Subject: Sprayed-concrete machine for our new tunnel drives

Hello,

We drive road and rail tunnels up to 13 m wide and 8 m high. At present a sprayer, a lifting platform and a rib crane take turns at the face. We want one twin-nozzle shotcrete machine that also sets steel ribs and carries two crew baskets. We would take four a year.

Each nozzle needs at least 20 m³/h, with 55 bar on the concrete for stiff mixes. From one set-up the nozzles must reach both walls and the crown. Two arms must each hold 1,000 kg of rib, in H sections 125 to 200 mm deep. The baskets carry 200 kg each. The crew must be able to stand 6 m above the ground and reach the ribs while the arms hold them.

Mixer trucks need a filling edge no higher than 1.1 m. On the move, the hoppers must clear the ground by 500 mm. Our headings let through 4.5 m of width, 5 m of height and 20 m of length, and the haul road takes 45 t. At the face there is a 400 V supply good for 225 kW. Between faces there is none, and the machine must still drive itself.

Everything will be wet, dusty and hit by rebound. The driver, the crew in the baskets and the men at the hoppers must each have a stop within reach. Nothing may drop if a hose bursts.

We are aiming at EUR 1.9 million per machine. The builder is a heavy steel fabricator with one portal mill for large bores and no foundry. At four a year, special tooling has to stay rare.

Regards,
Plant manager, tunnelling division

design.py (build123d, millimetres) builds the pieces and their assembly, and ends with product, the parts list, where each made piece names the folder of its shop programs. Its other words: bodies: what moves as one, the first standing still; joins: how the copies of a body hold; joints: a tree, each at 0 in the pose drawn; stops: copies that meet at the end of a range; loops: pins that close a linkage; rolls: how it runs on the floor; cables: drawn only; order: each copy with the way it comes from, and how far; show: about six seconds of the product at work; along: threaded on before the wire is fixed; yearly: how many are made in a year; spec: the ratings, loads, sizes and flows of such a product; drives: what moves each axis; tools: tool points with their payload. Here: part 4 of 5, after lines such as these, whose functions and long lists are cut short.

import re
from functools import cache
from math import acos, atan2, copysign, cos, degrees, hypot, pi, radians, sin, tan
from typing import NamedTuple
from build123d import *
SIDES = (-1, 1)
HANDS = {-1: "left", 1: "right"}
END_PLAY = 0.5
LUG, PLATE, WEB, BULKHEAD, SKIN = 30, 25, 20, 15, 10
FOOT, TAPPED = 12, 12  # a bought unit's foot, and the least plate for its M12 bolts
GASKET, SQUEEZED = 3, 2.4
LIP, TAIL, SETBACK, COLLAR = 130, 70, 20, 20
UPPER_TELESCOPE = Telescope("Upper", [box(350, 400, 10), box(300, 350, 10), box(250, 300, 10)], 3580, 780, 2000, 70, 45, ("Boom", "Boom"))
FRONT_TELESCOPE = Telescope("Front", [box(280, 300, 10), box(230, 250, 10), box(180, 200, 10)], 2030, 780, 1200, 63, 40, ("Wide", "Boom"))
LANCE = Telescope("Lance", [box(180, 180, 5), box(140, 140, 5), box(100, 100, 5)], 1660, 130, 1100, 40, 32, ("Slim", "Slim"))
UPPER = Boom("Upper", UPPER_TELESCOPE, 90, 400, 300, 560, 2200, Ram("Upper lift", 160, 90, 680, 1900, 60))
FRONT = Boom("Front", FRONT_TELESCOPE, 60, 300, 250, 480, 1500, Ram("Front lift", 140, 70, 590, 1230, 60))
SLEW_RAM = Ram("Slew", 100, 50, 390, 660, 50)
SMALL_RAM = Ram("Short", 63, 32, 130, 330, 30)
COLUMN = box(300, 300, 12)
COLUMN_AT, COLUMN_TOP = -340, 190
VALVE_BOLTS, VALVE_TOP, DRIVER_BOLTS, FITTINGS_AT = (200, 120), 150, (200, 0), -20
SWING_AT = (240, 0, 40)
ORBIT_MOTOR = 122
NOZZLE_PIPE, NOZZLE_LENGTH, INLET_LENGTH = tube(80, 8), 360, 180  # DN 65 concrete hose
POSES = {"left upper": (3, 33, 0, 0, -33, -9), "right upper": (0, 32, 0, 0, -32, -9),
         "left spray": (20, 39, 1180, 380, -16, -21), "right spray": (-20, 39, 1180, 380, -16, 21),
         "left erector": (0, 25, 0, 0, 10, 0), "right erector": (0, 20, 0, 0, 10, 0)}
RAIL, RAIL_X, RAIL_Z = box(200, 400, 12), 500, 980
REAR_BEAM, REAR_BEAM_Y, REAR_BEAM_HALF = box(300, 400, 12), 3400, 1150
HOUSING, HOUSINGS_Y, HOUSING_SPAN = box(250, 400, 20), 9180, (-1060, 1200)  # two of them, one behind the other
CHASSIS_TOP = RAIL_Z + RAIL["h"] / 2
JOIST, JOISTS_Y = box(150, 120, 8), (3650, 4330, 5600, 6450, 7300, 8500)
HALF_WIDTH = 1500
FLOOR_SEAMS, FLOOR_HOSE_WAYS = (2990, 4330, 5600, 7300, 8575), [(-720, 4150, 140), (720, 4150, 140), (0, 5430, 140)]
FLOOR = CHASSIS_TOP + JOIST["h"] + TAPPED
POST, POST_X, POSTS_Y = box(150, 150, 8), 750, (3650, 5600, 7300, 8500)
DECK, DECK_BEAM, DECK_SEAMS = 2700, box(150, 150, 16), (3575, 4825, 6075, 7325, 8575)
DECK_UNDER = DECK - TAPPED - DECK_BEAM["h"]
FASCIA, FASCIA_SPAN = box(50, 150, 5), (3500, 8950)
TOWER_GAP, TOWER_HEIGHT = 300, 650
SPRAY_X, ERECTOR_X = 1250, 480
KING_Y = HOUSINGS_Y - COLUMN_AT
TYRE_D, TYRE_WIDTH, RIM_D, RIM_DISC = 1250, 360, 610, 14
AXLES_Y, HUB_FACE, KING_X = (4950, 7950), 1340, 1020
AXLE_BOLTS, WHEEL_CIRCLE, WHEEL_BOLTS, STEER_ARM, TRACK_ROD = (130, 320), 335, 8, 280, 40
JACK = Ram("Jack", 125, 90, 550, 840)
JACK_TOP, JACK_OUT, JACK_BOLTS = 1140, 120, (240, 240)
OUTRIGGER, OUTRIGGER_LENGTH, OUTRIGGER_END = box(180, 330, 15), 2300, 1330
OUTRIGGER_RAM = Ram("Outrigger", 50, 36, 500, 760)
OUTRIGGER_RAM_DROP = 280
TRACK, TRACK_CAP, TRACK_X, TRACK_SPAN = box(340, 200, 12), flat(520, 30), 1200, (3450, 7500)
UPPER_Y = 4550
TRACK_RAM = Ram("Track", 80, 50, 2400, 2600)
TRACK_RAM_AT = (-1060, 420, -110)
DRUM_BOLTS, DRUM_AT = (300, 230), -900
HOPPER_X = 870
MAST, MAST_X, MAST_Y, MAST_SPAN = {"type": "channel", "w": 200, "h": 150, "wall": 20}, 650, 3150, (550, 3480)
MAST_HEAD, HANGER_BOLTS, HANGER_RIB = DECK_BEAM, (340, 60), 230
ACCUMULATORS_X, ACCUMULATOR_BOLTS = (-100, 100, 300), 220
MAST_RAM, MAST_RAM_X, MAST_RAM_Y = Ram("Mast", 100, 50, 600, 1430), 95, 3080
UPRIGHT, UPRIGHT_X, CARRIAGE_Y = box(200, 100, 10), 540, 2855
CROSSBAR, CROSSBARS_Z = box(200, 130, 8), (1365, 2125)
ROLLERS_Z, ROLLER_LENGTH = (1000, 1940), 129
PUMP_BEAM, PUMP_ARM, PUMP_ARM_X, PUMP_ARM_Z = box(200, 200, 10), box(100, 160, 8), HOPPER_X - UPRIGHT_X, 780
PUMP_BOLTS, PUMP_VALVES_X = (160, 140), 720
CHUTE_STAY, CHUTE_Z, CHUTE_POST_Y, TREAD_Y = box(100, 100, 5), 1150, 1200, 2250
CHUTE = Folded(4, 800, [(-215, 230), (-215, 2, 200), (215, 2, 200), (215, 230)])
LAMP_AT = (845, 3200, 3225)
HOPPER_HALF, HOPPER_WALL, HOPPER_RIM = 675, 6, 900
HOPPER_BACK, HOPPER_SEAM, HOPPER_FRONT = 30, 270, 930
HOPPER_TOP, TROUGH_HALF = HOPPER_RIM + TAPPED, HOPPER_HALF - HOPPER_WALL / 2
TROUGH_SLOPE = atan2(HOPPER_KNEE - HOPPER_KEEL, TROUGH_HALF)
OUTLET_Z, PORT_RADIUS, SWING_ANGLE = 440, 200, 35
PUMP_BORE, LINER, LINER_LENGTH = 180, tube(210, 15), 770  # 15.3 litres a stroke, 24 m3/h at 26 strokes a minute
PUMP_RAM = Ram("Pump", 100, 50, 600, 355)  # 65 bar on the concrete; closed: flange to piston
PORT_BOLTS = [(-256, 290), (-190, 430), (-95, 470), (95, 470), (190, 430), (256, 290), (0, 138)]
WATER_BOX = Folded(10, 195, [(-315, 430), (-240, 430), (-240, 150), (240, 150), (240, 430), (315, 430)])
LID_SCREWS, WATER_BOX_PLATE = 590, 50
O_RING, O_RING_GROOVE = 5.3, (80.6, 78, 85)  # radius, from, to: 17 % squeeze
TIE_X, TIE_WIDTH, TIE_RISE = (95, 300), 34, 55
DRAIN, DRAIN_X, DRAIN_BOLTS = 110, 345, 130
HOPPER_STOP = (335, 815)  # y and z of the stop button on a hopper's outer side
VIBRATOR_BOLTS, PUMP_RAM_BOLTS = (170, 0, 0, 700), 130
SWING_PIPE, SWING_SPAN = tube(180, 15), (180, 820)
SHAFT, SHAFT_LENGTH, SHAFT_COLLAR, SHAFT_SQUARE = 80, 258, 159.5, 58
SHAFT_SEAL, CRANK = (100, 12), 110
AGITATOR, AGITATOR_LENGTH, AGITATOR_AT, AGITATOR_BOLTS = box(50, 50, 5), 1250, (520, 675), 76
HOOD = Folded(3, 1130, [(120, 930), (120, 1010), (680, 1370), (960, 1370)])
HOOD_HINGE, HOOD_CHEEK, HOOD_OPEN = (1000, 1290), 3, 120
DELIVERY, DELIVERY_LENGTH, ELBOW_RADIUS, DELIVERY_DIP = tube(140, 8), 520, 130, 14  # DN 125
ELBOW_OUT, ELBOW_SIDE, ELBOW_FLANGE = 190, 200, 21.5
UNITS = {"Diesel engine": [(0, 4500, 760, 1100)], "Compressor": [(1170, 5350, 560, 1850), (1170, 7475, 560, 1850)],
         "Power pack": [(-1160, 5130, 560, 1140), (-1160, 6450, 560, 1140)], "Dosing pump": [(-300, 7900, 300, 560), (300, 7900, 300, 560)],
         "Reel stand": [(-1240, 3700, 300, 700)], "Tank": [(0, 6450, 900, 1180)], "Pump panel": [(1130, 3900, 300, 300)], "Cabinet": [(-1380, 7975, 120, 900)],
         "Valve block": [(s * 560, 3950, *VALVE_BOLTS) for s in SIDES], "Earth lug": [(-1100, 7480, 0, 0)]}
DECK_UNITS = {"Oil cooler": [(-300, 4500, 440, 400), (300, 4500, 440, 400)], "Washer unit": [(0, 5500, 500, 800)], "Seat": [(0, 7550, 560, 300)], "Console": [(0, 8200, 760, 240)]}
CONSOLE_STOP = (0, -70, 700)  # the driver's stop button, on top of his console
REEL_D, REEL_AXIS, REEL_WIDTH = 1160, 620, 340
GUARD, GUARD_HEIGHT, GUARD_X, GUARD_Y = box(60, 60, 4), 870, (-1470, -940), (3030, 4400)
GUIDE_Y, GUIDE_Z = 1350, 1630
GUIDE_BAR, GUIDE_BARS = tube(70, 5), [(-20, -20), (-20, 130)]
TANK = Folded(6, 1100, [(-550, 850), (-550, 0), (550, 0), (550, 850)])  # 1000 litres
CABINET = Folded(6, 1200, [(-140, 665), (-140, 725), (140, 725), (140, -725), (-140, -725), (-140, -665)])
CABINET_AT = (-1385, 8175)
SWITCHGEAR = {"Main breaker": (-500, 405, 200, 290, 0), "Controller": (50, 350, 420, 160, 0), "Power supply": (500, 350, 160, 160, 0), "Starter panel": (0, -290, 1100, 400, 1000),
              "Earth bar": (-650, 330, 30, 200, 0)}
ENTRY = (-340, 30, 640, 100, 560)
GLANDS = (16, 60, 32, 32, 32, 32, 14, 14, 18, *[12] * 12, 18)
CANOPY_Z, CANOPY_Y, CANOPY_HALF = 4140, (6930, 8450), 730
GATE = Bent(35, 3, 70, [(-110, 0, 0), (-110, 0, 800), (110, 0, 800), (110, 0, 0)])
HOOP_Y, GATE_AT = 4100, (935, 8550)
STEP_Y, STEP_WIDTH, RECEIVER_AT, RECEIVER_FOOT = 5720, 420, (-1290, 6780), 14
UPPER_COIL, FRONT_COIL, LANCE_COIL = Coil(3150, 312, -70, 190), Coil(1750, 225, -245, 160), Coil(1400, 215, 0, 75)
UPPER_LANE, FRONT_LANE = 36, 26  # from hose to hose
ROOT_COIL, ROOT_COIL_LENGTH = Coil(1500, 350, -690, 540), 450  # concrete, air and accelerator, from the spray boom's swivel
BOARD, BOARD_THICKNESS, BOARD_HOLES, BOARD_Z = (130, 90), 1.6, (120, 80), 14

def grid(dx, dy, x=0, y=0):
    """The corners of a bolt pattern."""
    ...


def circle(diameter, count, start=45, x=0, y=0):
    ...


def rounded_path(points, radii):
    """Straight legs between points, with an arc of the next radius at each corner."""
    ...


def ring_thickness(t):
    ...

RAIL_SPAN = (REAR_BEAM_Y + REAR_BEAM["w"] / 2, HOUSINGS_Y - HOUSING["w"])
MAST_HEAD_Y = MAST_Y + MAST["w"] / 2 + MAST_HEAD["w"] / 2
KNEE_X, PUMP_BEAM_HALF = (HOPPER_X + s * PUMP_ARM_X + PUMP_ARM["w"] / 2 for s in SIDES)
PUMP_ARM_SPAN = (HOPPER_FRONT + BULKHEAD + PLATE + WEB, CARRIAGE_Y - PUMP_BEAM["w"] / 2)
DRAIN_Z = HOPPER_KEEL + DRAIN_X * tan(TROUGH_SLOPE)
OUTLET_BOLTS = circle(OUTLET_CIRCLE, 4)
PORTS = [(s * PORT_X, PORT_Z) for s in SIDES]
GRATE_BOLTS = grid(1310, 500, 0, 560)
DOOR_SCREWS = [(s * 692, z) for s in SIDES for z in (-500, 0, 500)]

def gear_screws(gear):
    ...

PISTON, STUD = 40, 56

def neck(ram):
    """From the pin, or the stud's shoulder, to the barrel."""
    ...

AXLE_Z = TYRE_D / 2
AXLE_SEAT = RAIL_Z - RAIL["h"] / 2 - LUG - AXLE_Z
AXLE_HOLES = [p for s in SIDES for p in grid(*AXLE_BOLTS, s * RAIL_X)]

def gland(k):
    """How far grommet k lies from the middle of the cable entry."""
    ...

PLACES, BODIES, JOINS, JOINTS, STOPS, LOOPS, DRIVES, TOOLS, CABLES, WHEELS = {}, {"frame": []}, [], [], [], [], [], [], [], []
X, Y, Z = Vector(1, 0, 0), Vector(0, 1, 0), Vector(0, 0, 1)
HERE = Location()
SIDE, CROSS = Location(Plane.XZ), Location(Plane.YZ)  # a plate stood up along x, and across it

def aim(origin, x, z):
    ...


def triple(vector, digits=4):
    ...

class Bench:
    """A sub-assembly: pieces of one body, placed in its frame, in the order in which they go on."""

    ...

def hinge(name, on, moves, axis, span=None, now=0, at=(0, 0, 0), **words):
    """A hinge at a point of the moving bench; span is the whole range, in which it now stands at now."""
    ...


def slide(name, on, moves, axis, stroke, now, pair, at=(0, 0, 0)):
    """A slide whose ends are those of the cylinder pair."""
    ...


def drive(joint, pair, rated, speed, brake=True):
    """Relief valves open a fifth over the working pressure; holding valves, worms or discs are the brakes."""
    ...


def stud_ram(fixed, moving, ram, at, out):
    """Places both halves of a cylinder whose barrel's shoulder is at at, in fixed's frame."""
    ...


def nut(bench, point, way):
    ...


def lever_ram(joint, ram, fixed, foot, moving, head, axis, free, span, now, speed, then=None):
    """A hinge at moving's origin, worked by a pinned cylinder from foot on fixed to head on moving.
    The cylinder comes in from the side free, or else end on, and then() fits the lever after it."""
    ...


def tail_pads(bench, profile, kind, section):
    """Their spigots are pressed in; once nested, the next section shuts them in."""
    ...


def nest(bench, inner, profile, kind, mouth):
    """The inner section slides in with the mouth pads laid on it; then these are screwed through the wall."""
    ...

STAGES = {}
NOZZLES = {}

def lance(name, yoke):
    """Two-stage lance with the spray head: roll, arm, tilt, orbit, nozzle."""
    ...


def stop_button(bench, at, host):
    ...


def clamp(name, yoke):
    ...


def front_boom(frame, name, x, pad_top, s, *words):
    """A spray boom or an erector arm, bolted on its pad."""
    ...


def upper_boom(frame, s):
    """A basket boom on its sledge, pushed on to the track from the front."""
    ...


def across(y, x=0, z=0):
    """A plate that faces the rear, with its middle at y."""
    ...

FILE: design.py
def hopper(bench, s):
    """The weldment. Gives its bulkhead, a lug of the hood's hinge and the pad of the agitator's motor."""
    wall = bench.put("Hopper bulkhead", across(HOPPER_FRONT + BULKHEAD / 2), Z)
    trough = bench.put("Hopper trough", across((HOPPER_SEAM + HOPPER_FRONT) / 2), -Y, weld=wall)
    back = bench.put("Hopper back", across(HOPPER_SEAM), -Y, weld=trough)
    boss = bench.put("Outlet boss", outlet_face(s) * Pos(0, 0, -PLATE / 2), Z, 700, weld=back)
    for level in SIDES:
        for k in SIDES:
            bench.put("Outlet tie", aim((0, 0, OUTLET_Z + level * TIE_RISE), X * k, Z * k), Z, 600, weld=[boss, wall])
    rim = bench.put("Hopper rim", Pos(0, 0, HOPPER_TOP - TAPPED / 2), Z, weld=[trough, back])
    bench.put("Hopper handle", Pos(0, 25, HOPPER_TOP), Z, weld=rim)
    bench.then(at=DRAIN_FACE).put("Drain pad", Pos(0, 0, -BULKHEAD / 2), Z, 100, weld=trough)
    bench.put("Warning plate", across(HOPPER_BACK - 1, 0, 735), -Y, weld=back)
    pads = {}
    for k in SIDES:
        pads[k] = bench.put("Agitator pad", Pos(k * (HOPPER_HALF + BULKHEAD / 2), *AGITATOR_AT) * CROSS, X * k, weld=trough)
        bench.put("Pump arm pad", across(HOPPER_FRONT + BULKHEAD + PLATE / 2, k * PUMP_ARM_X, PUMP_ARM_Z), Y, weld=wall)
    splash = bench.put("Splash wall", across(HOPPER_FRONT + HOPPER_WALL / 2), Z, weld=wall)
    lugs = [bench.put("Hood lug", Pos(k * (HOOD.length / 2 - 1 - BULKHEAD / 2), 0, 0) * CROSS, Y, weld=splash) for k in SIDES]
    bracket = bench.put("Shift bracket", aim((SHIFT_FOOT[0] - 80 - WEB / 2, HOPPER_FRONT + BULKHEAD, SHIFT_FOOT[2]), -Z, X), Y, weld=wall)
    bench.put("Short lug", Pos(SHIFT_FOOT) * SIDE, X, weld=bracket)
    bench.put("Shift gusset", aim((SHIFT_FOOT[0] - 80 - WEB, HOPPER_FRONT + BULKHEAD, SHIFT_FOOT[2]), -X, -Z), Y, weld=[wall, bracket])
    stop_button(bench, aim((s * HOPPER_HALF, *HOPPER_STOP), Z, X * s), trough)
    return wall, lugs[0], pads[-1]


def outlet_face(s):
    """Where the outlet bearing seats; x points the way that the elbow turns."""
    return aim((0, HOPPER_BACK + HOPPER_WALL, OUTLET_Z), (s * cos(radians(DELIVERY_DIP)), 0, -sin(radians(DELIVERY_DIP))), -Y)


DRAIN_FACE = aim((DRAIN_X, (HOPPER_SEAM + HOPPER_FRONT) / 2, DRAIN_Z), Y, (sin(TROUGH_SLOPE), 0, -cos(TROUGH_SLOPE))) * Pos(0, 0, HOPPER_WALL / 2 + BULKHEAD)
SHAFT_END = SWING_SPAN[1] + 1 + SHAFT_LENGTH
CRANK_Y = SHAFT_END + 1 - PLATE / 2
SHIFT_FOOT = (-SMALL_RAM.closed - SMALL_RAM.stroke / 2, CRANK_Y, OUTLET_Z + 100)


def cylinder_block(name, bench, wall):
    """Concrete cylinders, water box, drive cylinders and pistons."""
    block = bench.aside()
    flange = block.put("Liner flange", aim((0, HOPPER_FRONT + BULKHEAD + LUG / 2, 0), -X, Y), Z)
    liners = [block.put("Concrete cylinder", aim((x, HOPPER_FRONT + SQUEEZED, z), Y, Z), Y, weld=flange) for x, z in PORTS]
    start = HOPPER_FRONT + SQUEEZED + LINER_LENGTH
    middle, end = start + WATER_BOX_PLATE + WATER_BOX.length / 2, start + 2 * WATER_BOX_PLATE + WATER_BOX.length
    back = block.put("Water box back", across(start + WATER_BOX_PLATE / 2), Y, weld=liners)
    trough = block.put("Water box", across(middle), Y, weld=back)
    block.put("Water box front", across(end - WATER_BOX_PLATE / 2), Y, weld=trough)
    block.put("Swing bush", across(HOPPER_FRONT + BULKHEAD + LUG, 0, OUTLET_Z), Y, 60, press=flange)
    for letter, (x, z), out in zip("ab", PORTS, (PUMP_RAM.stroke, 0)):
        seat = block.then(at=aim((x, end, z), -X, Y))
        piston = seat.then(f"{name} piston {letter}", Pos(0, 0, -PUMP_RAM.closed - out))
        pair = [seat.place("Pump barrel"), piston.place("Pump ram")]
        seat.step(pair, Z, 1100)
        seat.bolts("M16x45", Pos(0, 0, 16), grid(PUMP_RAM_BOLTS, PUMP_RAM_BOLTS))
        piston.put("Piston cup", HERE, -Z, LINER_LENGTH)
        slide(piston.body, seat, piston, -Z, PUMP_RAM.stroke, out, pair)
        drive(piston.body, pair, PUMP_RAM.push(), 300, brake=False)
    block.fix("Water box lid", Pos(0, middle, WATER_BOX.path[0][1] + WATER_BOX.thickness / 2 + 1.5), grid(LID_SCREWS, 0), size="M6x10", foot=1.5)
    bench.take(block, f"{name} cylinders", Y, 400)
    bench.put("Shaft seal", across(HOPPER_FRONT + BULKHEAD, 0, OUTLET_Z), -Y, 40, press=wall)
    for x, z in PORTS:
        bench.put("Liner seal", across(HOPPER_FRONT + SQUEEZED - GASKET / 2, x, z), -Y, 40)


def swing_tube(name, bench):
    """In its frame y points from the port to the axis, and z to the rear."""
    axis = bench.then(f"{name} swing tube", across(0, 0, OUTLET_Z) * Rot(0, 0, SWING_ANGLE))
    near, far = SWING_SPAN
    part = axis.aside()
    arm = part.put("Swing arm", Pos(0, 0, -far - PLATE / 2), Z)
    pipe = part.put("Swing pipe", aim((0, -PORT_RADIUS, -far), (0, PORT_RADIUS, far - near), -X), Z, weld=arm)
    part.put("Swing journal", Pos(0, 0, -near), Z, weld=pipe)
    part.put("Swing neck", aim((0, -PORT_RADIUS, -far - PLATE), -Z, X), -Z, weld=arm)
    part.put("Journal seal", Pos(0, 0, sum(O_RING_GROOVE[1:]) / 2 - near), Z, 40)
    part.put("Thrust ring", Pos(0, -PORT_RADIUS, PLATE - HOPPER_FRONT + 25), -Z)
    part.put("Cutting ring", Pos(0, -PORT_RADIUS, PLATE - HOPPER_FRONT), -Z)
    bench.take(part, part.body, Z, 1400)
    axis.put("Swing shaft", Pos(0, 0, -SHAFT_END), -Z, 300)
    crank = axis.then(at=Pos(0, 0, -CRANK_Y) * Rot(0, 0, 90))
    crank.put("Swing crank", HERE, -Z, 100)
    for face in (Pos(0, 0, -far), aim((0, 0, -SHAFT_END - 1), X, -Z)):
        end = axis.then(at=face)
        end.put("Shaft cap", Pos(0, 0, WEB / 2), Z, 40)
        end.bolts("M20x45", Pos(0, 0, WEB), [(0, 0)])
    lever_ram(f"{name} swing tube", SMALL_RAM, bench, SHIFT_FOOT, crank, (CRANK, 0, 0), -Z, X, (-SWING_ANGLE, SWING_ANGLE), -SWING_ANGLE, 300)


def pump(carriage, s):
    name = f"{HANDS[s]} pump"
    bench = carriage.aside(at=Pos(s * HOPPER_X, 0, 0))
    wall, lug, pad = hopper(bench, s)
    cylinder_block(name, bench, wall)
    bench.step([bench.place("Wear plate", across(HOPPER_FRONT - PLATE / 2))], -Y, 5, Z * 1300)
    bench.bolts("M16x65", aim((0, HOPPER_FRONT + BULKHEAD + LUG, 0), -X, Y), PORT_BOLTS, singly=True)
    swing_tube(name, bench)
    drain = bench.then(at=DRAIN_FACE)
    drain.put("Drain gasket", Pos(0, 0, GASKET / 2), Z, 50)
    drain.fix("Drain cover", Pos(0, 0, SQUEEZED + SKIN / 2), grid(DRAIN_BOLTS, DRAIN_BOLTS), Z, 50, foot=SKIN / 2)

    outlet = bench.then(at=outlet_face(s))
    outlet.put("Outlet bearing", Rot(180, 0, 0), Z)
    elbow = outlet.put("Outlet elbow", Pos(0, 0, WEB), Z)
    outlet.bolts("M16x65", Pos(0, 0, WEB + ELBOW_FLANGE), OUTLET_BOLTS, singly=True)
    coupling = outlet.put("Pipe coupling", Pos(ELBOW_SIDE, 0, WEB + ELBOW_OUT), X, clamp=elbow)
    outlet.put("Delivery pipe", Pos(ELBOW_SIDE, 0, WEB + ELBOW_OUT), X, clamp=coupling)

    stirrer = bench.aside(f"{name} agitator", Pos(0, *AGITATOR_AT))
    shaft = stirrer.put("Agitator shaft", Pos(-AGITATOR_LENGTH / 2, 0, 0), Z)
    for x, out in ((-480, Y), (-260, -Z), (260, Z), (480, -Y)):
        stirrer.put("Agitator paddle", aim(X * x, X, X.cross(out)), out, weld=shaft)
    bench.take(stirrer, stirrer.body, Z, 900)
    sides = {k: aim((k * (HOPPER_HALF + BULKHEAD), *AGITATOR_AT), Y, X * k) for k in SIDES}
    bench.put("Agitator seal", sides[-1] * Rot(180, 0, 0), -X, 40, press=pad)
    pair = [bench.place("Agitator motor", sides[-1]), bench.then(stirrer.body).place("Agitator motor shaft", sides[-1])]
    bench.step(pair, -X, 200)
    bench.bolts("M12x25", sides[-1] * Pos(0, 0, FOOT), grid(AGITATOR_BOLTS, AGITATOR_BOLTS))
    bench.put("Agitator trunnion", sides[1] * Rot(180, 0, 0), X)
    bench.bolts("M12x25", sides[1] * Pos(0, 0, FOOT), grid(AGITATOR_BOLTS, AGITATOR_BOLTS))
    hinge(stirrer.body, bench, stirrer, X)
    drive(stirrer.body, pair, 800, 150, brake=False)

    top = HOPPER_TOP + TAPPED
    grate = bench.put("Grate", Pos(0, 0, top - TAPPED / 2), Z, 600)
    bench.bolts("M12x25", Pos(0, 0, top), GRATE_BOLTS)
    bench.fix("Vibrator", Pos(*VIBRATOR_BOLTS[2:], top), grid(*VIBRATOR_BOLTS[:2]))
    hood = bench.aside(f"{name} hood")
    sheet = hood.put("Hood", CROSS, Z)
    cheeks = [hood.put("Hood cheek", Pos(k * (HOOD.length + HOOD_CHEEK) / 2, 0, 0) * CROSS, X * k, weld=sheet) for k in SIDES]
    bench.take(hood, hood.body, Z, 600)
    grip = HOOD_CHEEK + BULKHEAD + 1
    for k in SIDES:
        bench.pin("Hood pin", aim((k * (HOOD.length / 2 + HOOD_CHEEK - grip / 2), *HOOD_HINGE), Y, -X * k), 30, grip)
    hinge(hood.body, bench, hood, -X, (0, HOOD_OPEN), at=(0, *HOOD_HINGE))
    STOPS.extend({"joint": hood.body, "at": at, "between": pair} for at, pair in ((0, [cheeks[0], grate]), (HOOD_OPEN, [sheet, lug])))
    carriage.take(bench, name, -Y, 3000)
    carriage.bolts("M20x40", aim((s * HOPPER_X, PUMP_ARM_SPAN[0], 0), -X, Y), [p for k in SIDES for p in grid(*PUMP_BOLTS, k * PUMP_ARM_X, PUMP_ARM_Z)])
    return outlet


def pump_carriage(frame):
    bench = frame.aside("pump carriage")
    spine = bench.put("Pump beam", Pos(-KNEE_X, CARRIAGE_Y, PUMP_ARM_Z), Z)
    uprights = {s: bench.put("Carriage upright", aim((s * UPRIGHT_X, CARRIAGE_Y, PUMP_ARM_Z + PUMP_BEAM["h"] / 2), Z, X), Z, weld=spine) for s in SIDES}
    lower = bench.put("Lower crossbar", Pos(UPRIGHT["h"] / 2 - UPRIGHT_X, CARRIAGE_Y, CROSSBARS_Z[0]), -Y, weld=uprights.values())
    shelf = bench.put("Lift shelf", Pos(0, MAST_RAM_Y, SHELF - WEB / 2), Y, weld=lower)
    for x in [s * MAST_RAM_X + k * 45 for s in SIDES for k in SIDES]:
        bench.put("Shelf rib", Pos(x, CARRIAGE_Y, SHELF - WEB) * CROSS, Y, weld=[shelf, lower])
    bench.put("Top crossbar", Pos(-UPRIGHT_X - 90, CARRIAGE_Y, CROSSBARS_Z[1]), Z, weld=uprights.values())
    arms, wings = {}, {}
    for s in SIDES:
        for z in ROLLERS_Z:
            bench.put("Roller lug", aim((s * (UPRIGHT_X - (UPRIGHT["h"] + LUG) / 2), MAST_Y, z), Y, X * s), Y, weld=uprights[s])
        knee = bench.put("Carriage knee", Pos(s * (KNEE_X + PLATE / 2), CARRIAGE_Y, PUMP_ARM_Z) * CROSS, X * s, weld=[spine, uprights[s]])
        wings[s] = bench.put("Pump beam wing", aim((s * (KNEE_X + PLATE), CARRIAGE_Y, PUMP_ARM_Z), X * s, Z), X * s, weld=knee)
        end = bench.put("Pump beam end", Pos(s * (PUMP_BEAM_HALF + PLATE / 2), CARRIAGE_Y, PUMP_ARM_Z) * CROSS, X * s, weld=wings[s])
        for k, hosts in zip(SIDES, ([spine, knee], [wings[s], end])):
            x = s * (HOPPER_X + k * PUMP_ARM_X)
            arms[s, k] = bench.put("Pump arm", aim((x, PUMP_ARM_SPAN[0], PUMP_ARM_Z), Y, Z), -Y, weld=hosts)
            bench.put("Pump arm flange", across(PUMP_ARM_SPAN[0] - WEB / 2, x, PUMP_ARM_Z), -Y, weld=arms[s, k])
        bench.put("Pump tread", aim((s * HOPPER_X, TREAD_Y, TREAD - TAPPED / 2), X * s, Z), Z, weld=[arms[s, k] for k in SIDES])
    half = CHUTE_STAY["h"] / 2
    tie = bench.put("Chute tie", Pos(PUMP_ARM_X - HOPPER_X + PUMP_ARM["w"] / 2, CHUTE_POST_Y, PUMP_ARM_Z), Z, weld=[arms[s, -1] for s in SIDES])
    post = bench.put("Chute post", aim((0, CHUTE_POST_Y, PUMP_ARM_Z + half), Z, X), Z, weld=tie)
    stay = bench.put("Chute arm", aim((0, CHUTE_POST_Y + 70, CHUTE_Z - half), -Y, Z), Z, weld=post)
    bench.put("Chute", across(CHUTE.length / 2 - 100, 0, CHUTE_Z), Z, weld=stay)
    for s in SIDES:
        for z in ROLLERS_Z:
            seat = aim((s * (UPRIGHT_X - UPRIGHT["h"] / 2), MAST_Y, z), Y, X * s)
            bench.put("Mast roller", seat, X * s)
            bench.pin("Roller pin", seat * Pos(0, 0, (ROLLER_LENGTH - LUG) / 2) * Rot(180, 0, 0), 50, ROLLER_LENGTH + LUG)
        bench.fix("Valve block", Pos(s * PUMP_VALVES_X, TREAD_Y, TREAD), grid(*VALVE_BOLTS))
    for x in ACCUMULATORS_X:
        bench.fix("Accumulator", Pos(x, CARRIAGE_Y, SHELF), grid(0, ACCUMULATOR_BOLTS), -Y)
    frame.take(bench, bench.body, Z, MAST_SPAN[1])

    bench = frame.then(bench.body)
    pairs = [stud_ram(frame, bench, MAST_RAM, aim((s * MAST_RAM_X, MAST_RAM_Y, MAST_SPAN[1]), -Z, Y), MAST_RAM.stroke) for s in SIDES]
    for s, pair in zip(SIDES, pairs):
        frame.step(pair, Z, 2200)
        nut(bench, (s * MAST_RAM_X, MAST_RAM_Y, SHELF - WEB), -Z)
    hanger = frame.aside(at=Pos(0, MAST_RAM_Y, MAST_SPAN[1] + PLATE))
    lid = hanger.put("Mast hanger", Pos(0, 0, -PLATE / 2), Z)
    ribs = [hanger.put("Hanger rib", Pos(s * 30, 0, 0) * CROSS, Z, weld=lid) for s in SIDES]
    hanger.put("Button plate", Pos(0, 130, HANGER_RIB + SKIN / 2), Z, weld=ribs)
    hanger.fix("Beacon", Pos(0, 130, HANGER_RIB + SKIN), grid(100, 0), size="M8x20", foot=12)
    frame.take(hanger, "mast hanger", Z, 300)
    frame.bolts("M16x45", Pos(0, MAST_HEAD_Y, MAST_SPAN[1] + PLATE), grid(*HANGER_BOLTS))
    for s in SIDES:
        nut(frame, (s * MAST_RAM_X, MAST_RAM_Y, MAST_SPAN[1] + PLATE), Z)
    slide("pump lift", frame, bench, Z, MAST_RAM.stroke, 0, pairs[0], (0, MAST_Y, ROLLERS_Z[0]))
    drive("pump lift", pairs[0], 2 * MAST_RAM.pull(), 50)  # both cylinders lift, and one is named
    return bench, {s: pump(bench, s) for s in SIDES}


SHELF = CROSSBARS_Z[0] + CROSSBAR["h"] / 2 + WEB
TREAD = PUMP_ARM_Z + PUMP_ARM["h"] / 2 + TAPPED


# ---------------------------------------------------------------- carrier

LEG_END = OUTRIGGER_END - HOUSING_SPAN[0]


def housing_frame(s):
    """At the closed end of an outrigger's housing; x points the way that its leg comes out."""
    return aim((s * HOUSING_SPAN[0], HOUSINGS_Y + s * HOUSING["w"] / 2, RAIL_Z), X * s, Z)

def chassis(frame):
    """The welded frame, from the rails up to the tracks."""
    rear = frame.put("Rear beam", Pos(-REAR_BEAM_HALF, REAR_BEAM_Y, RAIL_Z), Z)
    rails = {s: frame.put("Chassis rail", aim((s * RAIL_X, RAIL_SPAN[0], RAIL_Z), Y, Z), Y, weld=rear) for s in SIDES}
    housings, channels = {}, []
    for s in SIDES:
        bench = frame.then(at=housing_frame(s))
        housings[s] = bench.put("Outrigger housing", HERE, Y * s, weld=list((housings or rails).values()))
        bench.put("Housing cap", Pos(-SKIN / 2, 0, 0) * CROSS, -X, weld=housings[s])
        bench.put("Outrigger lug", aim((LEG_END - OUTRIGGER_RAM.closed - WEB / 2, 0, -HOUSING["h"] / 2), -Z, X), -Z, weld=housings[s])
    for s in SIDES:
        frame.put("Jack plate", Pos(s * (REAR_BEAM_HALF + PLATE / 2), REAR_BEAM_Y, RAIL_Z) * CROSS, X * s, weld=rear)
        for y in AXLES_Y:
            frame.put("Axle pad", Pos(s * RAIL_X, y, RAIL_Z - (RAIL["h"] + LUG) / 2), -Z, weld=rails[s])
        frame.put("Pedestal pad", aim((s * ERECTOR_X, KING_Y, CHASSIS_TOP + LUG / 2), Y, Z), Z, weld=housings.values())
        web = frame.put("Tower web", Pos(s * (SPRAY_X - 215), HOUSINGS_Y, CHASSIS_TOP) * CROSS, Z, weld=housings.values())
        towers = [frame.put("Tower wall", aim((s * SPRAY_X, HOUSINGS_Y + k * (TOWER_GAP + PLATE) / 2, CHASSIS_TOP), X * s, -Y * s), Y * k, weld=[housings[k], web]) for k in SIDES]
        frame.put("Pedestal pad", aim((s * SPRAY_X, KING_Y, CHASSIS_TOP + TOWER_HEIGHT + LUG / 2), Y, Z), Z, weld=towers)
        channels.append(frame.put("Mast channel", aim((s * MAST_X, MAST_Y, MAST_SPAN[0]), Z, -X * s), -Y, weld=rear))
        frame.put("Lamp bracket", aim((s * LAMP_AT[0], LAMP_AT[1], LAMP_AT[2] - 134), X * s, Z), X * s, weld=channels[-1])
    frame.put("Mast head", Pos(-MAST_X, MAST_HEAD_Y, MAST_SPAN[1] - MAST_HEAD["h"] / 2), Y, weld=channels)

    def under(beams, seams, k):
        return [name for y, name in beams.items() if seams[k] - 50 < y < seams[k + 1] + 50]

    joists = {y: frame.put("Floor joist", Pos(-HALF_WIDTH, y, CHASSIS_TOP + JOIST["h"] / 2), Z, weld=rails.values()) for y in JOISTS_Y}
    floors = [frame.put(f"{kind} floor", Pos(0, 0, FLOOR - TAPPED / 2), Z, weld=under(joists, FLOOR_SEAMS, k)) for k, kind in enumerate(("Reel", "Engine", "Tank", "Front"))]
    beams = {}
    for y in POSTS_Y:
        plates = [name for k, name in enumerate(floors) if FLOOR_SEAMS[k] <= y <= FLOOR_SEAMS[k + 1]]
        posts = {s: frame.put("Deck post", aim((s * POST_X, y, FLOOR), Z, X), Z, weld=plates) for s in SIDES}
        beams[y] = frame.put("Deck beam", Pos(-HALF_WIDTH, y, DECK_UNDER + DECK_BEAM["h"] / 2), Z, weld=posts.values())
        for s in SIDES if y in (POSTS_Y[0], POSTS_Y[-1]) else ():
            frame.put("Deck gusset", aim((s * (POST_X + POST["h"] / 2), y, DECK_UNDER), X * s, -Y * s), -Y, 150, weld=[posts[s], beams[y]])
    for s, channel in zip(SIDES, channels):
        frame.put("Mast stay", aim((s * (MAST_X - MAST["h"] / 2), MAST_Y + MAST["w"] / 2, DECK_UNDER + DECK_BEAM["h"] / 2), Y, Z), Z, weld=[channel, beams[POSTS_Y[0]]])
    decks = [frame.put(f"{kind} deck", Pos(0, 0, DECK - TAPPED / 2), Z, weld=under(beams, DECK_SEAMS, k)) for k, kind in enumerate(("Rear", "Second", "Third", "Front"))]
    for s in SIDES:
        frame.put("Fascia", aim((s * (HALF_WIDTH + FASCIA["w"] / 2), FASCIA_SPAN[0], DECK - FASCIA["h"] / 2), Y, Z), X * s, weld=beams.values())
        track = frame.put("Track beam", aim((s * TRACK_X, TRACK_SPAN[0], DECK + TRACK["h"] / 2), Y, Z), Z, weld=decks)
        frame.put("Track cap", aim((s * TRACK_X, TRACK_SPAN[0], DECK + TRACK["h"] + TRACK_CAP["h"] / 2), Y, Z), Z, weld=track)
        frame.put("Track end", across(TRACK_SPAN[0] - SKIN / 2, s * TRACK_X, DECK + 185), -Y, 100, weld=track)
        x, far = s * (TRACK_X - TRACK_RAM_AT[1]), UPPER_Y + TRACK_RAM_AT[0] + PLATE + TRACK_RAM.closed + TRACK_RAM.stroke
        lug = frame.put("Track lug", aim((x, far, DECK), -X * s, Y * s), Z, weld=decks[-1])
        frame.put("Track gusset", aim((x, far - PLATE / 2, DECK), -Y, -X), Z, weld=[lug, decks[-1]])
    return floors, decks


def jack(name, bench, face):
    """A jack on the plate whose outside is at x = face in the bench, which lies at the rails' height; its foot stands on the floor."""
    top = bench.then(at=Pos(face + JACK_OUT, 0, JACK_TOP - RAIL_Z))
    foot = top.then(name, Pos(0, 0, -JACK_TOP))
    pair = [top.place("Jack barrel"), foot.place("Jack foot")]
    bench.step(pair, X, 400)
    bench.bolts("M24x55", Pos(face + LUG, 0, 0) * CROSS, grid(*JACK_BOLTS))
    slide(name, top, foot, -Z, JACK.stroke, JACK_TOP - JACK.closed, pair, (0, 0, JACK.closed - 100))
    drive(name, pair, JACK.push(), 50)


def outriggers(frame, s):
    jack(f"{HANDS[s]} rear jack", frame.then(at=aim((0, REAR_BEAM_Y, RAIL_Z), X * s, Z)), REAR_BEAM_HALF + PLATE)
    housing, mouth = frame.then(at=housing_frame(s)), HOUSING_SPAN[1] - HOUSING_SPAN[0]
    leg = housing.aside(f"{HANDS[s]} outrigger", Pos(LEG_END - OUTRIGGER_LENGTH, 0, 0))
    section = leg.put("Outrigger beam", HERE, Z)
    leg.put("Outrigger plate", Pos(OUTRIGGER_LENGTH + PLATE / 2, 0, 0) * CROSS, X, weld=section)
    tail_pads(leg, OUTRIGGER, "Boom", section)
    shoulder = LEG_END - OUTRIGGER_RAM.closed
    pair = stud_ram(housing, leg, OUTRIGGER_RAM, Pos(shoulder, 0, -OUTRIGGER_RAM_DROP), 0)
    housing.step(pair, X, 300)
    nut(housing, (shoulder - WEB, 0, -OUTRIGGER_RAM_DROP), -X)
    nest(housing, leg, HOUSING, "Boom", mouth)
    leg = housing.then(leg.body)
    nut(leg, (LEG_END + PLATE, 0, -OUTRIGGER_RAM_DROP), X)
    slide(leg.body, housing, leg, X, OUTRIGGER_RAM.stroke, 0, pair, (mouth, 0, 0))
    drive(leg.body, pair, OUTRIGGER_RAM.pull(), 100)
    jack(f"{HANDS[s]} front jack", leg, LEG_END + PLATE)


def running_gear(frame):
    for kind, y in zip(("Rear", "Front"), AXLES_Y):
        centre = frame.then(at=Pos(0, y, AXLE_Z))
        names, wheels, knuckles = [centre.place(f"{kind} axle")], [], {}
        for s in SIDES:
            carrier, stub = centre, names[0]
            if kind == "Front":
                carrier = knuckles[s] = centre.then(f"{HANDS[s]} steering", Pos(s * KING_X, 0, 0))
                stub = carrier.place("Steering knuckle", aim((0, 0, 0), X * s, Z * s))
                names.append(stub)
                hinge(carrier.body, centre, carrier, Z, (-30, 30))
            wheel = centre.then(f"{HANDS[s]} {kind.lower()} wheel", aim(X * s * HUB_FACE, Y, X * s))
            names.append(wheel.place(f"{kind} hub"))
            hinge(wheel.body, carrier, wheel, -Z * s)
            drive(wheel.body, [stub, names[-1]], 25000, 150)
            wheels.append(wheel)
        centre.step(names, -Z, 300)
        centre.bolts("M24x55", aim(Z * (AXLE_SEAT - LUG), X, -Z), AXLE_HOLES)
        if knuckles:
            drive(knuckles[-1].body, names[:2], 15000, 10, brake=False)
            link = centre.then("track rod", Pos(0, -STEER_ARM, (LUG + TRACK_ROD) / 2 + END_PLAY))
            link.put("Track rod", HERE, -Y, 200)
            for end in knuckles.values():
                end.pin("Steering pin", aim((0, -STEER_ARM, (TRACK_ROD + END_PLAY) / 2), X, -Z), 30, LUG + TRACK_ROD + END_PLAY)
            hinge("track rod", knuckles[-1], link, Z, (-31, 31), at=(-KING_X, 0, 0))
            LOOPS.append({"between": [link.body, knuckles[1].body], "at": triple(link.point(KING_X, 0, 0)), "axis": [0, 0, 1]})
        for wheel in wheels:
            parts = [wheel.place("Wheel rim"), wheel.place("Tyre")]
            wheel.step(parts, Z, 500)
            wheel.bolts("M20x45", Pos(0, 0, RIM_DISC), circle(WHEEL_CIRCLE, WHEEL_BOLTS))
            WHEELS.append([wheel.body, parts[1]])


def tank(frame):
    x, y, dx, dy = UNITS["Tank"][0]
    bench = frame.aside(at=Pos(x, y, FLOOR))
    bottom, half = 32, TANK.length / 2
    shell = bench.put("Tank shell", across(0, 0, bottom), Z)
    ends = [bench.put(piece, across(s * (half + TANK.thickness / 2), 0, bottom), Y * s, weld=shell) for s, piece in zip(SIDES, ("Tank back", "Tank end"))]
    top = bottom + TANK.path[0][1] + 4
    lid = bench.put("Tank top", Pos(0, 0, top - 2), Z, weld=[shell, *ends])
    bench.put("Tank neck", Pos(0, 0, top + SKIN / 2), Z, weld=lid)
    for s, end in zip(SIDES, ends):
        bench.put("Tank foot", aim((0, s * dy / 2, 6), X * s, Z), -Z, weld=end)
    bench.fix("Tank breather", Pos(0, 0, top + SKIN), grid(130, 0), size="M8x20", foot=12)
    frame.take(bench, "tank", X, 2200)
    frame.bolts("M12x25", Pos(x, y, FLOOR + 12), grid(dx, dy))


def cabinet(frame):
    at = Pos(*CABINET_AT, FLOOR + 8 + CABINET.length / 2)
    bench = frame.aside(at=at)
    shell = bench.put("Cabinet shell", HERE, Z)
    bench.put("Cabinet base", Pos(0, 0, -CABINET.length / 2 - 4), -Z, weld=shell)
    bench.put("Cabinet top", Pos(0, 0, CABINET.length / 2 + 1.5), Z, weld=shell)
    frame.take(bench, "cabinet", -X, 500)
    x, y, dx, dy = UNITS["Cabinet"][0]
    frame.bolts("M12x20", Pos(x, y, FLOOR + 8), grid(dx, dy))
    bench = frame.then(at=at)
    inside, outside = (CABINET.path[2][0] + s * CABINET.thickness / 2 for s in SIDES)
    for piece, gear in SWITCHGEAR.items():
        bench.fix(piece, aim((inside, *gear[:2]), Y, -X), gear_screws(gear), -X, size="M6x12", foot=6)
    bench.fix("Cable entry", aim((outside, *ENTRY[:2]), Y, X), gear_screws(ENTRY), X, 200, size="M6x12", foot=6)
    bench.fix("Cabinet door", aim(-X * (outside + 1.5), -Y, -X), DOOR_SCREWS, -X, size="M6x10", foot=1.5)


def reel_guard(frame, floors):
    half, top = GUARD["w"] / 2, FLOOR + GUARD_HEIGHT + GUARD["h"] / 2
    rails, cheeks = [], []
    for x, inward in zip(GUARD_X[::-1], SIDES):
        posts = [frame.put("Guard post", aim((x, y, FLOOR), Z, X), -X, 700, weld=floor) for y, floor in zip(GUARD_Y, floors)]
        rails.append(frame.put("Guard rail", aim((x, GUARD_Y[0] - half, top), Y, Z), -Y, 1700, weld=posts))
        arm = frame.put("Guide arm", aim((x, GUIDE_Y, GUIDE_Z), Y, Z), Z, 300, weld=posts[0])
        cheeks.append(frame.put("Guide cheek", Pos(x + inward * (half + SKIN / 2), GUIDE_Y, GUIDE_Z) * CROSS, Z, weld=arm))
    for y in GUARD_Y:
        frame.put("Guard tie", Pos(GUARD_X[0] + half, y, top), Z, 200, weld=rails)
    for y, z in GUIDE_BARS:
        frame.put("Guide bar", Pos(GUARD_X[0] + half + SKIN, GUIDE_Y + y, GUIDE_Z + z), -Y, 150, weld=cheeks)


def railings(frame, floors, decks):
    posts = [frame.put("Canopy post", aim((x, y, DECK), Z, X), Z, weld=decks[2 + (y > DECK_SEAMS[3])])
             for x, y in grid(2 * CANOPY_HALF - 100, CANOPY_Y[1] - CANOPY_Y[0] - 110, 0, sum(CANOPY_Y) / 2)]
    frame.put("Canopy", Pos(0, 0, CANOPY_Z) * CROSS, Z, weld=posts)
    frame.put("Deck hoop", Pos(0, HOOP_Y, DECK), Z, weld=decks[0])
    for s in SIDES:
        gate = frame.put("Deck gate", Pos(s * GATE_AT[0], GATE_AT[1], DECK), Z, weld=decks[-1])
        for z in (300, 580):
            frame.put("Gate rung", across(GATE_AT[1] + GATE.d / 2 + 2.5, s * GATE_AT[0], DECK + z), Y, 100, weld=gate)
    x = -HALF_WIDTH - GUARD["w"] / 2
    stiles = [frame.put("Step stile", aim((x, y, 650), Z, X), -X, weld=floors[2]) for y in (STEP_Y, STEP_Y + STEP_WIDTH)]
    for z in (700, 1000):
        frame.put("Step rung", aim((x, STEP_Y + GUARD["w"] / 2, z), Y, Z), -X, weld=stiles)
    frame.fix("Stop button", Pos(*DECK_UNITS["Console"][0][:2], DECK) * Pos(*CONSOLE_STOP), grid(100, 0), travel=100, size="M8x20", foot=12)


def supply_units(frame):
    frame.fix("Earth lug", Pos(*UNITS["Earth lug"][0][:2], FLOOR), [(0, 0)], size="M12x20", foot=8)
    tank(frame)
    for piece, way, travel in (("Diesel engine", X, 2000), ("Dosing pump", X, 2000), ("Compressor", X, 800), ("Power pack", -X, 800)):
        for x, y, dx, dy in UNITS[piece]:
            frame.fix(piece, Pos(x, y, FLOOR), grid(dx, dy), way, travel)
    for piece in ("Valve block", "Pump panel"):
        for x, y, dx, dy in UNITS[piece]:
            frame.fix(piece, Pos(x, y, FLOOR), grid(dx, dy), X * copysign(1, x), 1200, further=(Z * 900, X * copysign(1200, x)))
    cabinet(frame)
    frame.fix("Air receiver", aim((*RECEIVER_AT, FLOOR - TAPPED), X, -Z), grid(340, 340), -X, 500, foot=RECEIVER_FOOT)
    x, y, dx, dy = UNITS["Reel stand"][0]
    drum = frame.then("cable reel", Pos(x, y, FLOOR + REEL_AXIS) * CROSS)
    pair = [frame.place("Reel stand", Pos(x, y, FLOOR)), drum.place("Reel drum")]
    frame.step(pair, -X, 800)
    frame.bolts("M12x25", Pos(x, y, FLOOR + FOOT), grid(dx, dy))
    hinge(drum.body, frame, drum, Z)
    drive(drum.body, pair, 1500, 120, brake=False)


FRAME = Bench("frame")
FLOORS, DECKS = chassis(FRAME)
CARRIAGE, OUTLETS = pump_carriage(FRAME)
running_gear(FRAME)
for hand in SIDES:
    outriggers(FRAME, hand)
supply_units(FRAME)
reel_guard(FRAME, FLOORS)
ERECTORS = {s: front_boom(FRAME, f"{HANDS[s]} erector", s * ERECTOR_X, CHASSIS_TOP + LUG, s, 35, 50, (3, 150, 5), clamp) for s in SIDES}
SPRAYERS = {s: front_boom(FRAME, f"{HANDS[s]} spray", s * SPRAY_X, CHASSIS_TOP + TOWER_HEIGHT + LUG, s, 25, 45, (5, 200, 8), lance) for s in SIDES}
UPPERS = {s: upper_boom(FRAME, s) for s in SIDES}
for unit_name, unit_places in DECK_UNITS.items():
    for *unit_at, bolts_x, bolts_y in unit_places:
        FRAME.fix(unit_name, Pos(*unit_at, DECK), grid(bolts_x, bolts_y))
railings(FRAME, FLOORS, DECKS)
for hand in SIDES:
    FRAME.fix("Floodlight", Pos(hand * LAMP_AT[0], LAMP_AT[1], LAMP_AT[2] - 130), grid(100, 0), size="M8x20", foot=12)


# ---------------------------------------------------------------- hoses and cables

DUSTY, GRIMY, RUBBER, EARTH = "#c4c3b2 plastic", "#77776a plastic", "black rubber", "#8fb52a plastic"


def benched(station):
    return station if isinstance(station[0], Bench) else (FRAME, *station)


def line(d, finish, *stations):
    """A hose or cable through stations: (bench, x, y, z), or (x, y, z) on the frame; a fifth number lets it sag so far."""
    stations = [benched(s) for s in stations]
    points = [s[0].point(s[1:4]) - Z * sum(s[4:]) for s in stations]
    legs = [b - a for a, b in zip(points, points[1:])]
    ways = [(a + b).normalized() for a, b in zip(legs[:1] + legs, legs + legs[-1:])]
    CABLES.append({"d": d, "finish": finish, "through": [[s[0].body, triple(p, 1), triple(w, 3)] for s, p, w in zip(stations, points, ways)]})


def coil(bench, c, length, lanes, inset=0):
    """Stations of a coil with so long a straight: in along the top, back underneath and out over the top, each in its lane."""
    r, (inward, back, outward) = c.radius - inset, lanes
    front = [(bench, c.front + r * sin(radians(a)), back + (inward - back) * (a == 0), c.level + r * cos(radians(a))) for a in range(0, 181, 45)]
    rear = [(bench, c.front - length + r * sin(radians(a)), back + (outward - back) * (a / 180 - 1), c.level + r * cos(radians(a))) for a in range(180, 361, 45)]
    return front + rear


def on(piece, number):
    """A bench in the frame of that copy."""
    body = next(body for body, copies in BODIES.items() if f"{piece}-{number}" in copies)
    return Bench(body, PLACES[piece][number - 1])


def from_valves(arm, k):
    """Out of port k of a boom's valve block."""
    x, top, z = COLUMN_AT - 60 + 40 * (k % 4), COLUMN["w"] / 2 + VALVE_TOP, FITTINGS_AT + 40 - 40 * (k // 4)
    return [(arm.base, x, top, z), (arm.base, x, top + 50 + 25 * (k // 4), z + 50)]


def to_cylinder(barrel, ram):
    return [(barrel, neck(ram) + 80, 0, ram.radius() + 130), (barrel, neck(ram) + 80, 0, ram.radius() + 35)]


def to_pitch(arm):
    return [(arm.wrist, -520, -200, -480), *to_cylinder(arm.barrels[2], SLEW_RAM)]


def to_driver(arm, x):
    """Through a gland of the case, on to the board's plug."""
    return [(arm.case, x, -170, 60), (arm.case, x, -85, 35), (arm.case, x, -55, 35), (arm.case, x, -30, BOARD_Z + 6)]


def pedestal_lines(arm, b):
    """Coil harness, and the twin hoses of the slew and the lift cylinder."""
    line(12, RUBBER, (arm.base, COLUMN_AT - 45, 190, FITTINGS_AT + 100), (arm.base, COLUMN_AT - 100, 210, 170), (arm.base, COLUMN_AT - 200, 150, 120),
         (arm.base, COLUMN_AT - 190, -170, 150), *to_driver(arm, 40))
    line(22, GRIMY, *from_valves(arm, 8), *to_cylinder(arm.barrels[0], SLEW_RAM))
    line(25, GRIMY, *from_valves(arm, 11), (arm.base, -200, 330, 250), (arm.post, -60, -200, 280), (arm.post, 200, -430, -60), (arm.post, b.offset + 60, -340, 150 - b.drop), *to_cylinder(arm.barrels[1], b.ram))


def stage_lines(name, *feed):
    """Oil to a telescope's first stage, and from its hollow rod through a pipe in the middle section to the second."""
    t, barrel, middle, side = STAGES[name]
    r, mouth, y, z = t.outside_ram().radius(), t.middle(), side * (t.sections[2]["w"] / 2 + 6), t.sections[2]["h"] / 2 + 6
    line(20, GRIMY, *feed, (barrel, -60, side * 30, r + 80), (barrel, 70, 0, r))
    line(12, GRIMY, (middle, mouth + STUD - ring_thickness(t), side * t.ram_offset(), 0), (middle, mouth + 110, side * t.ram_offset(), z / 2), *((middle, x, y, z) for x in (mouth + 50, mouth - 100, 200, 25)),
         (middle, SETBACK / 2, 0.8 * y, 0.8 * z), (middle, SETBACK / 2, side * r * sin(pi / 4), r * cos(pi / 4)))


def upper_run(s, arm, layer, ring):
    """Along an upper boom's inboard side, with a coil for both stages outside the first one's cylinder."""
    c, length = UPPER_COIL, UPPER_TELESCOPE.stroke
    near, far, z = s * (215 + layer * UPPER_LANE), s * (c.aside + layer * UPPER_LANE), c.radius - ring * UPPER_LANE
    return [(arm.outer, c.front - length - c.radius, near, z), (arm.outer, c.front - 700, near, z), *coil(arm.outer, c, length, (far, far, far), ring * UPPER_LANE),
            (arm.outer, c.front - 400, far, c.level + z + 4 * UPPER_LANE)]


def upper_lines(s, arm):
    """A bundle along the inboard side, which loops over the tip and down to the wrist."""
    pedestal_lines(arm, UPPER)
    for k in range(6):
        far = -s if k % 3 else s
        end = [(arm.knuckle, 230, far * 220, -110 + 25 * k), (arm.knuckle, SWING_AT[0], far * 85, -40 + 32 * k)] if k else to_pitch(arm)
        line(28, DUSTY, *from_valves(arm, k), (arm.base, COLUMN_AT - 60 + 40 * k, 270, 250), (arm.post, 60, s * (300 + 8 * k), 270 - 25 * k), (arm.outer, 350, s * 290, 200 - 30 * k),
             *upper_run(s, arm, k % 2, k // 2), (arm.wrist, -900 + 50 * k, s * (250 + 15 * k), 380 - 20 * k),
             (arm.wrist, -560 + 90 * k, s * 120, 370), (arm.wrist, -480 + 90 * k, far * (200 + 14 * k), 330), (arm.wrist, -450 + 70 * k, far * (310 + 14 * k), 150, 150),
             (arm.wrist, -150 + 30 * k, far * (270 + 14 * k), 0, 640 - 60 * k), *end)
    stage_lines(f"{HANDS[s]} upper", *from_valves(arm, 7), (arm.base, COLUMN_AT + 170, 290, 260), (arm.post, 60, s * 350, 230), (arm.outer, 350, s * 340, 30))
    for k in range(3):
        line(32, DUSTY, (arm.base, DRUM_AT, s * (50 * k - 10), UPPER.foot() + 450), (arm.base, -760, 120 + 60 * k, -30 + 50 * k), (arm.base, -540, 300, 60 + 40 * k), *from_valves(arm, (6, 9, 10)[k])[::-1])


def front_lines(name, s, arm, count):
    """A bundle along the outboard side, with a coil for the rest of the travel and a loop under each stage."""
    pedestal_lines(arm, FRONT)
    reach = (arm.middle.frame.position - arm.outer.frame.position).length
    travel, lanes = 2 * FRONT_TELESCOPE.stroke - sum(POSES[name][2:4]), [-s * (FRONT_COIL.aside + lane * FRONT_LANE) for lane in (-1, 0, 1)]
    for k in range(count):
        y, z = -s * (185 + 10 * k), FRONT_COIL.level + FRONT_COIL.radius - k * FRONT_LANE
        end = [(arm.wrist, -400, y, -40, 60 + 40 * k), (arm.knuckle, 180, -s * 240, 30 * k), (arm.knuckle, SWING_AT[0], -s * 85, 30 * k)] if k else [(arm.wrist, -450, y, -330), *to_pitch(arm)]
        line(22, GRIMY, *from_valves(arm, k), (arm.base, COLUMN_AT - 40 + 40 * k, 270, 250), (arm.post, 0, -s * 290, 230), (arm.outer, 100, -s * 270, z), (arm.outer, 450, lanes[0], z),
             *coil(arm.outer, FRONT_COIL, travel / 2, lanes, k * FRONT_LANE), (arm.outer, FRONT_COIL.front, lanes[2], z),
             (arm.middle, FRONT_TELESCOPE.middle() - reach / 2, y - s * 60, -250, 250 + 60 * k), (arm.middle, FRONT_TELESCOPE.middle() + 120, y - s * 20, z - 40), *end)
    stage_lines(name, *from_valves(arm, 7), (arm.base, COLUMN_AT + 120, 290, 260), (arm.post, 0, -s * 310, 250), (arm.outer, 100, -s * 300, 40))


def spray_lines(s, arm):
    """Concrete, air and accelerator to the nozzle, and oil to the head's drives."""
    roll, jet = NOZZLES[f"{HANDS[s]} spray"]
    outlet, end = OUTLETS[s], ELBOW_SIDE + DELIVERY_LENGTH

    def along(k):
        y, lanes = s * 130 + 70 * k, [-s * (ROOT_COIL.aside + lane * NOZZLE_PIPE["d"]) for lane in (1, 0, -1)]
        return [(arm.post, 1230, lanes[1], 70 * k - 200), *coil(arm.post, ROOT_COIL, ROOT_COIL_LENGTH, lanes, -70 * k)[:-1],
                (arm.outer, 1500, y, -540), (arm.middle, 1300, y, -330), (arm.middle, 2100, y, -300), (arm.wrist, -100, y + s * 40, -340), (arm.yoke, 700, 70 * k, -300)]

    line(DELIVERY["d"], DUSTY, (outlet, end, 0, WEB + ELBOW_OUT), (outlet, end + 100 + 60 * s, 0, WEB + ELBOW_OUT), (CARRIAGE, 100 + s * 1880, 200, 190), (s * 1800, 1800, 230), (s * 1680, 3900, 230), (s * 1650, 5300, 580))
    line(105, DUSTY, (s * 1650, 5300, 580), (s * 1660, 6000, 620), (s * 1850, 7300, 570), (s * 1860, 8100, 600), (s * 1850, 8480, 870), (s * 1830, 8850, 1270), (s * 1790, 9400, 1390),
         (s * 1700, 10000, 1650), (s * 1720, 10350, 2150))
    line(80, GRIMY, (s * 1720, 10350, 2150), *along(0),
         (jet, 0, 0, -850, 200), (jet, 0, 0, -330), (jet, 0, 0, -INLET_LENGTH - BULKHEAD / 2))
    compressor_y = UNITS["Compressor"][s > 0][1]
    sources = ([(835, compressor_y + 700, 2000), (720, compressor_y + 720, 2300), (s * 450, 8300, 2350), (s * 560, 8750, 1450)],
               [(s * 300, 7735, FLOOR + 440), (s * 400, 7900, FLOOR + 600), (s * 560, 8700, 1380)])
    for k, source, d in zip(SIDES, sources, (45, 28)):
        line(d, GRIMY, *source, (s * 1400, 8800, 1220 + 25 * k), (s * 1640, 9300, 1300), (s * 1900, 10000, 2050 + 70 * k),
             *along(k), (jet, k * 130, 0, -600, 200), (jet, k * 170, 0, -80), (jet, k * 64, 0, -30))
    stage_lines(f"{HANDS[s]} spray lance", (arm.knuckle, SWING_AT[0], s * 85, 130), (arm.knuckle, 235, s * 240, 100), (arm.yoke, 60, s * 420, 60), (arm.yoke, 310, s * 360, 100))
    drives, lanes = [on("Head drive", 2 + s), on("Head drive", 3 + s)], [-LANCE_COIL.aside - lane * FRONT_LANE for lane in (-1, 0, 1)]
    line(20, GRIMY, (arm.knuckle, SWING_AT[0], -85, 100), (arm.yoke, 60, -200, 90), (arm.yoke, 300, lanes[0], LANCE_COIL.radius), *coil(arm.yoke, LANCE_COIL, LANCE.stroke, lanes),
         (arm.yoke, LANCE_COIL.front, lanes[2], LANCE_COIL.radius), (arm.yoke, 1750, -320, 0, 350), (drives[0], 300, 135, -60), (drives[0], 190, 135, 35))
    line(20, GRIMY, (roll, 0, 40, 55), (roll, 150, 200, 60), (drives[1], 290, 135, -50), (drives[1], 190, 135, 35))
    line(16, GRIMY, (drives[1], 140, 169, 35), (drives[1], 140, 290, 170), (jet, 0, 230, -200), (jet, 0, ORBIT_MOTOR, BULKHEAD / 2 - 60))
    line(28, GRIMY, (s * 300, 7006, FLOOR + 72), (s * 300, 7300, FLOOR + 90), (s * 300, 7670, FLOOR + 140))


def clamp_lines(s, arm):
    """Oil to the clamp's roll drive and to its jaw."""
    motor, ram = on("Clamp drive", 1 + (s > 0)), on("Short barrel", 3 + (s > 0))
    start = [(arm.knuckle, SWING_AT[0], -85, -60), (arm.yoke, 20, -300, 0)]
    line(20, GRIMY, *start, (arm.yoke, 180, -320, 330), (motor, 190, 205, 45))
    line(20, GRIMY, *start, (arm.yoke, 260, -330, -200), (ram, -40, -100, 110), (ram, 10, -85, 0), (ram, 80, -SMALL_RAM.radius(), 0))


INSIDE = on("Cabinet shell", 1)


def terminal(gear, y, edge, x=60):
    """On the upper or the lower edge of a unit in the cabinet."""
    _, z, _, height, _ = SWITCHGEAR[gear]
    return INSIDE, x, y, z + edge * height / 2


def from_cabinet(k, gear, *stations, finish=RUBBER):
    """A cable out through grommet k, with an easy bend on each side of it."""
    y, z, r = ENTRY[0] + gland(k), ENTRY[1], 3.5 * GLANDS[k]
    x = CABINET.path[2][0] - r
    start = {"Starter panel": terminal(gear, y, 1, x), "Controller": terminal(gear, 15 * k - 260, -1, x), "Main breaker": terminal(gear, y, -1, x), "Earth bar": terminal(gear, -640, -1, 122)}[gear]
    corners = [s[0].point(s[1:]) for s in (start, (INSIDE, x, y, z), (INSIDE, 190 + r, y, z), benched(stations[0]))]
    edges = rounded_path(corners, [r, r]).order_edges()
    line(GLANDS[k], finish, *(tuple(e @ (t / 6)) for e in edges for t in range(6 if e.geom_type == GeomType.CIRCLE else 1)), *stations)


def cabinet_lines():
    line(GLANDS[1], RUBBER, terminal("Main breaker", -440, -1, -20), terminal("Starter panel", -440, 1, -20))
    line(12, RUBBER, terminal("Main breaker", -430, 1), (INSIDE, 60, -330, 580), (INSIDE, 60, 400, 550), terminal("Power supply", 500, 1))
    line(16, RUBBER, terminal("Power supply", 460, -1), (INSIDE, 60, 350, 190), terminal("Controller", 230, -1))
    line(12, RUBBER, terminal("Controller", 150, -1), terminal("Starter panel", 150, 1))
    line(16, EARTH, (INSIDE, 60, ENTRY[0] + gland(1), ENTRY[1] + 20), (INSIDE, 60, -630, 200), (INSIDE, 117, -650, 300))
    lug = on("Earth lug", 1)
    from_cabinet(0, "Earth bar", (lug, 110, 160, 350), (lug, 0, 150, 30), (lug, 0, 60, 11), finish=EARTH)


def from_pack(k, port):
    x, y, _, _ = UNITS["Power pack"][k]
    return [(x, y - 380 + 60 * port, FLOOR + 845), (x + 60, y - 380 + 60 * port, 2330), (-560, y - 380 + 60 * port, 2400)]


def carrier_lines(s):
    """Oil to one side's jacks, outrigger, track, mast and cooler and to one axle; on the left to steering and reel, on the right air to the receiver."""
    number = 1 + (s > 0)
    valves, (x, y, _) = on("Valve block", 2 + number), FLOOR_HOSE_WAYS[s > 0]

    def port(k):
        return [(valves, 40 * (k % 4) - 60, 40 * (k // 4) - 40, z) for z in (VALVE_TOP, VALVE_TOP + 120)]

    def below(k):
        return [*port(8 + k), (x - 36 + 24 * k, y, FLOOR + 120), (x - 36 + 24 * k, y, FLOOR - 120)]

    def forward(k):
        return [*below(k), (s * 640, 4500, 1130 - 25 * k), (s * 630, 6000, 1130 - 25 * k), (s * 640, 7400, 1130 - 25 * k)]

    def on_deck(k):
        return [(s * 560, 5000, 2350), (s * (520 + 50 * k), 5180, DECK - 30), (s * (520 + 50 * k), 5190, DECK + 130)]

    line(25, GRIMY, *from_pack(s > 0, 4), (s * 560, 4300, 2300), *port(0)[::-1])
    rear, front = on("Jack barrel", 2 * number - 1), on("Jack barrel", 2 * number)
    line(20, GRIMY, *below(0), (s * 1000, 3850, 1040), (rear, 0, s * 220, -100), (rear, 0, s * 85, -100))
    line(20, GRIMY, *forward(1), (s * 720, 8650, 1080), (s * 1150, 8780, 620), (front, 0, -s * 260, -130), (front, 0, -s * 85, -100))
    leg = on("Outrigger barrel", number)
    line(16, GRIMY, *forward(2), (s * 680, 8600, 1000), (s * 680, 8870, 720), (leg, 110, -s * OUTRIGGER_RAM.radius(), 0))
    track = on("Track barrel", number)
    line(20, GRIMY, *port(4), (s * 560, 4300, 2200), *on_deck(1), (s * 700, 5700, DECK + 320), (track, TRACK_RAM.closed - 120, 0, TRACK_RAM.radius()))
    line(20, GRIMY, *port(1), (s * 300, 3500, 2150), (s * MAST_RAM_X, MAST_RAM_Y + MAST_RAM.radius(), 2250))
    line(25, GRIMY, *from_pack(s > 0, 5), *on_deck(0)[s < 0:], (s * 430, 4900, DECK + 200), (on("Oil cooler", number), s * 120, 150, 90))
    hole, motor_y = FLOOR_HOSE_WAYS[2][1], AXLES_Y[s > 0] + 450
    line(32, GRIMY, (s * 30, 5300, FLOOR + 300), (s * 30, hole, FLOOR + 200), (s * 30, hole, FLOOR - 120), *[(100, 5800, 1050), (100, 8150, 1050)] * (s > 0), (0, motor_y, AXLE_Z + 110))
    if s < 0:
        line(16, GRIMY, *forward(3), (-700, 7780, 900), (-700, AXLES_Y[1] - 95, AXLE_Z + 70))
        line(16, GRIMY, *port(2), (-700, 3880, 1900), (on("Reel stand", 1), REEL_WIDTH / 2 + 190, 100, REEL_AXIS))
    else:
        line(32, GRIMY, (835, 6000, FLOOR + 150), (600, 5750, FLOOR + 200), (120, hole + 60, FLOOR + 180), (0, hole + 40, FLOOR - 100), (-200, 5900, 700), (-850, 6500, 680), (RECEIVER_AT[0] + 190, RECEIVER_AT[1], 900))
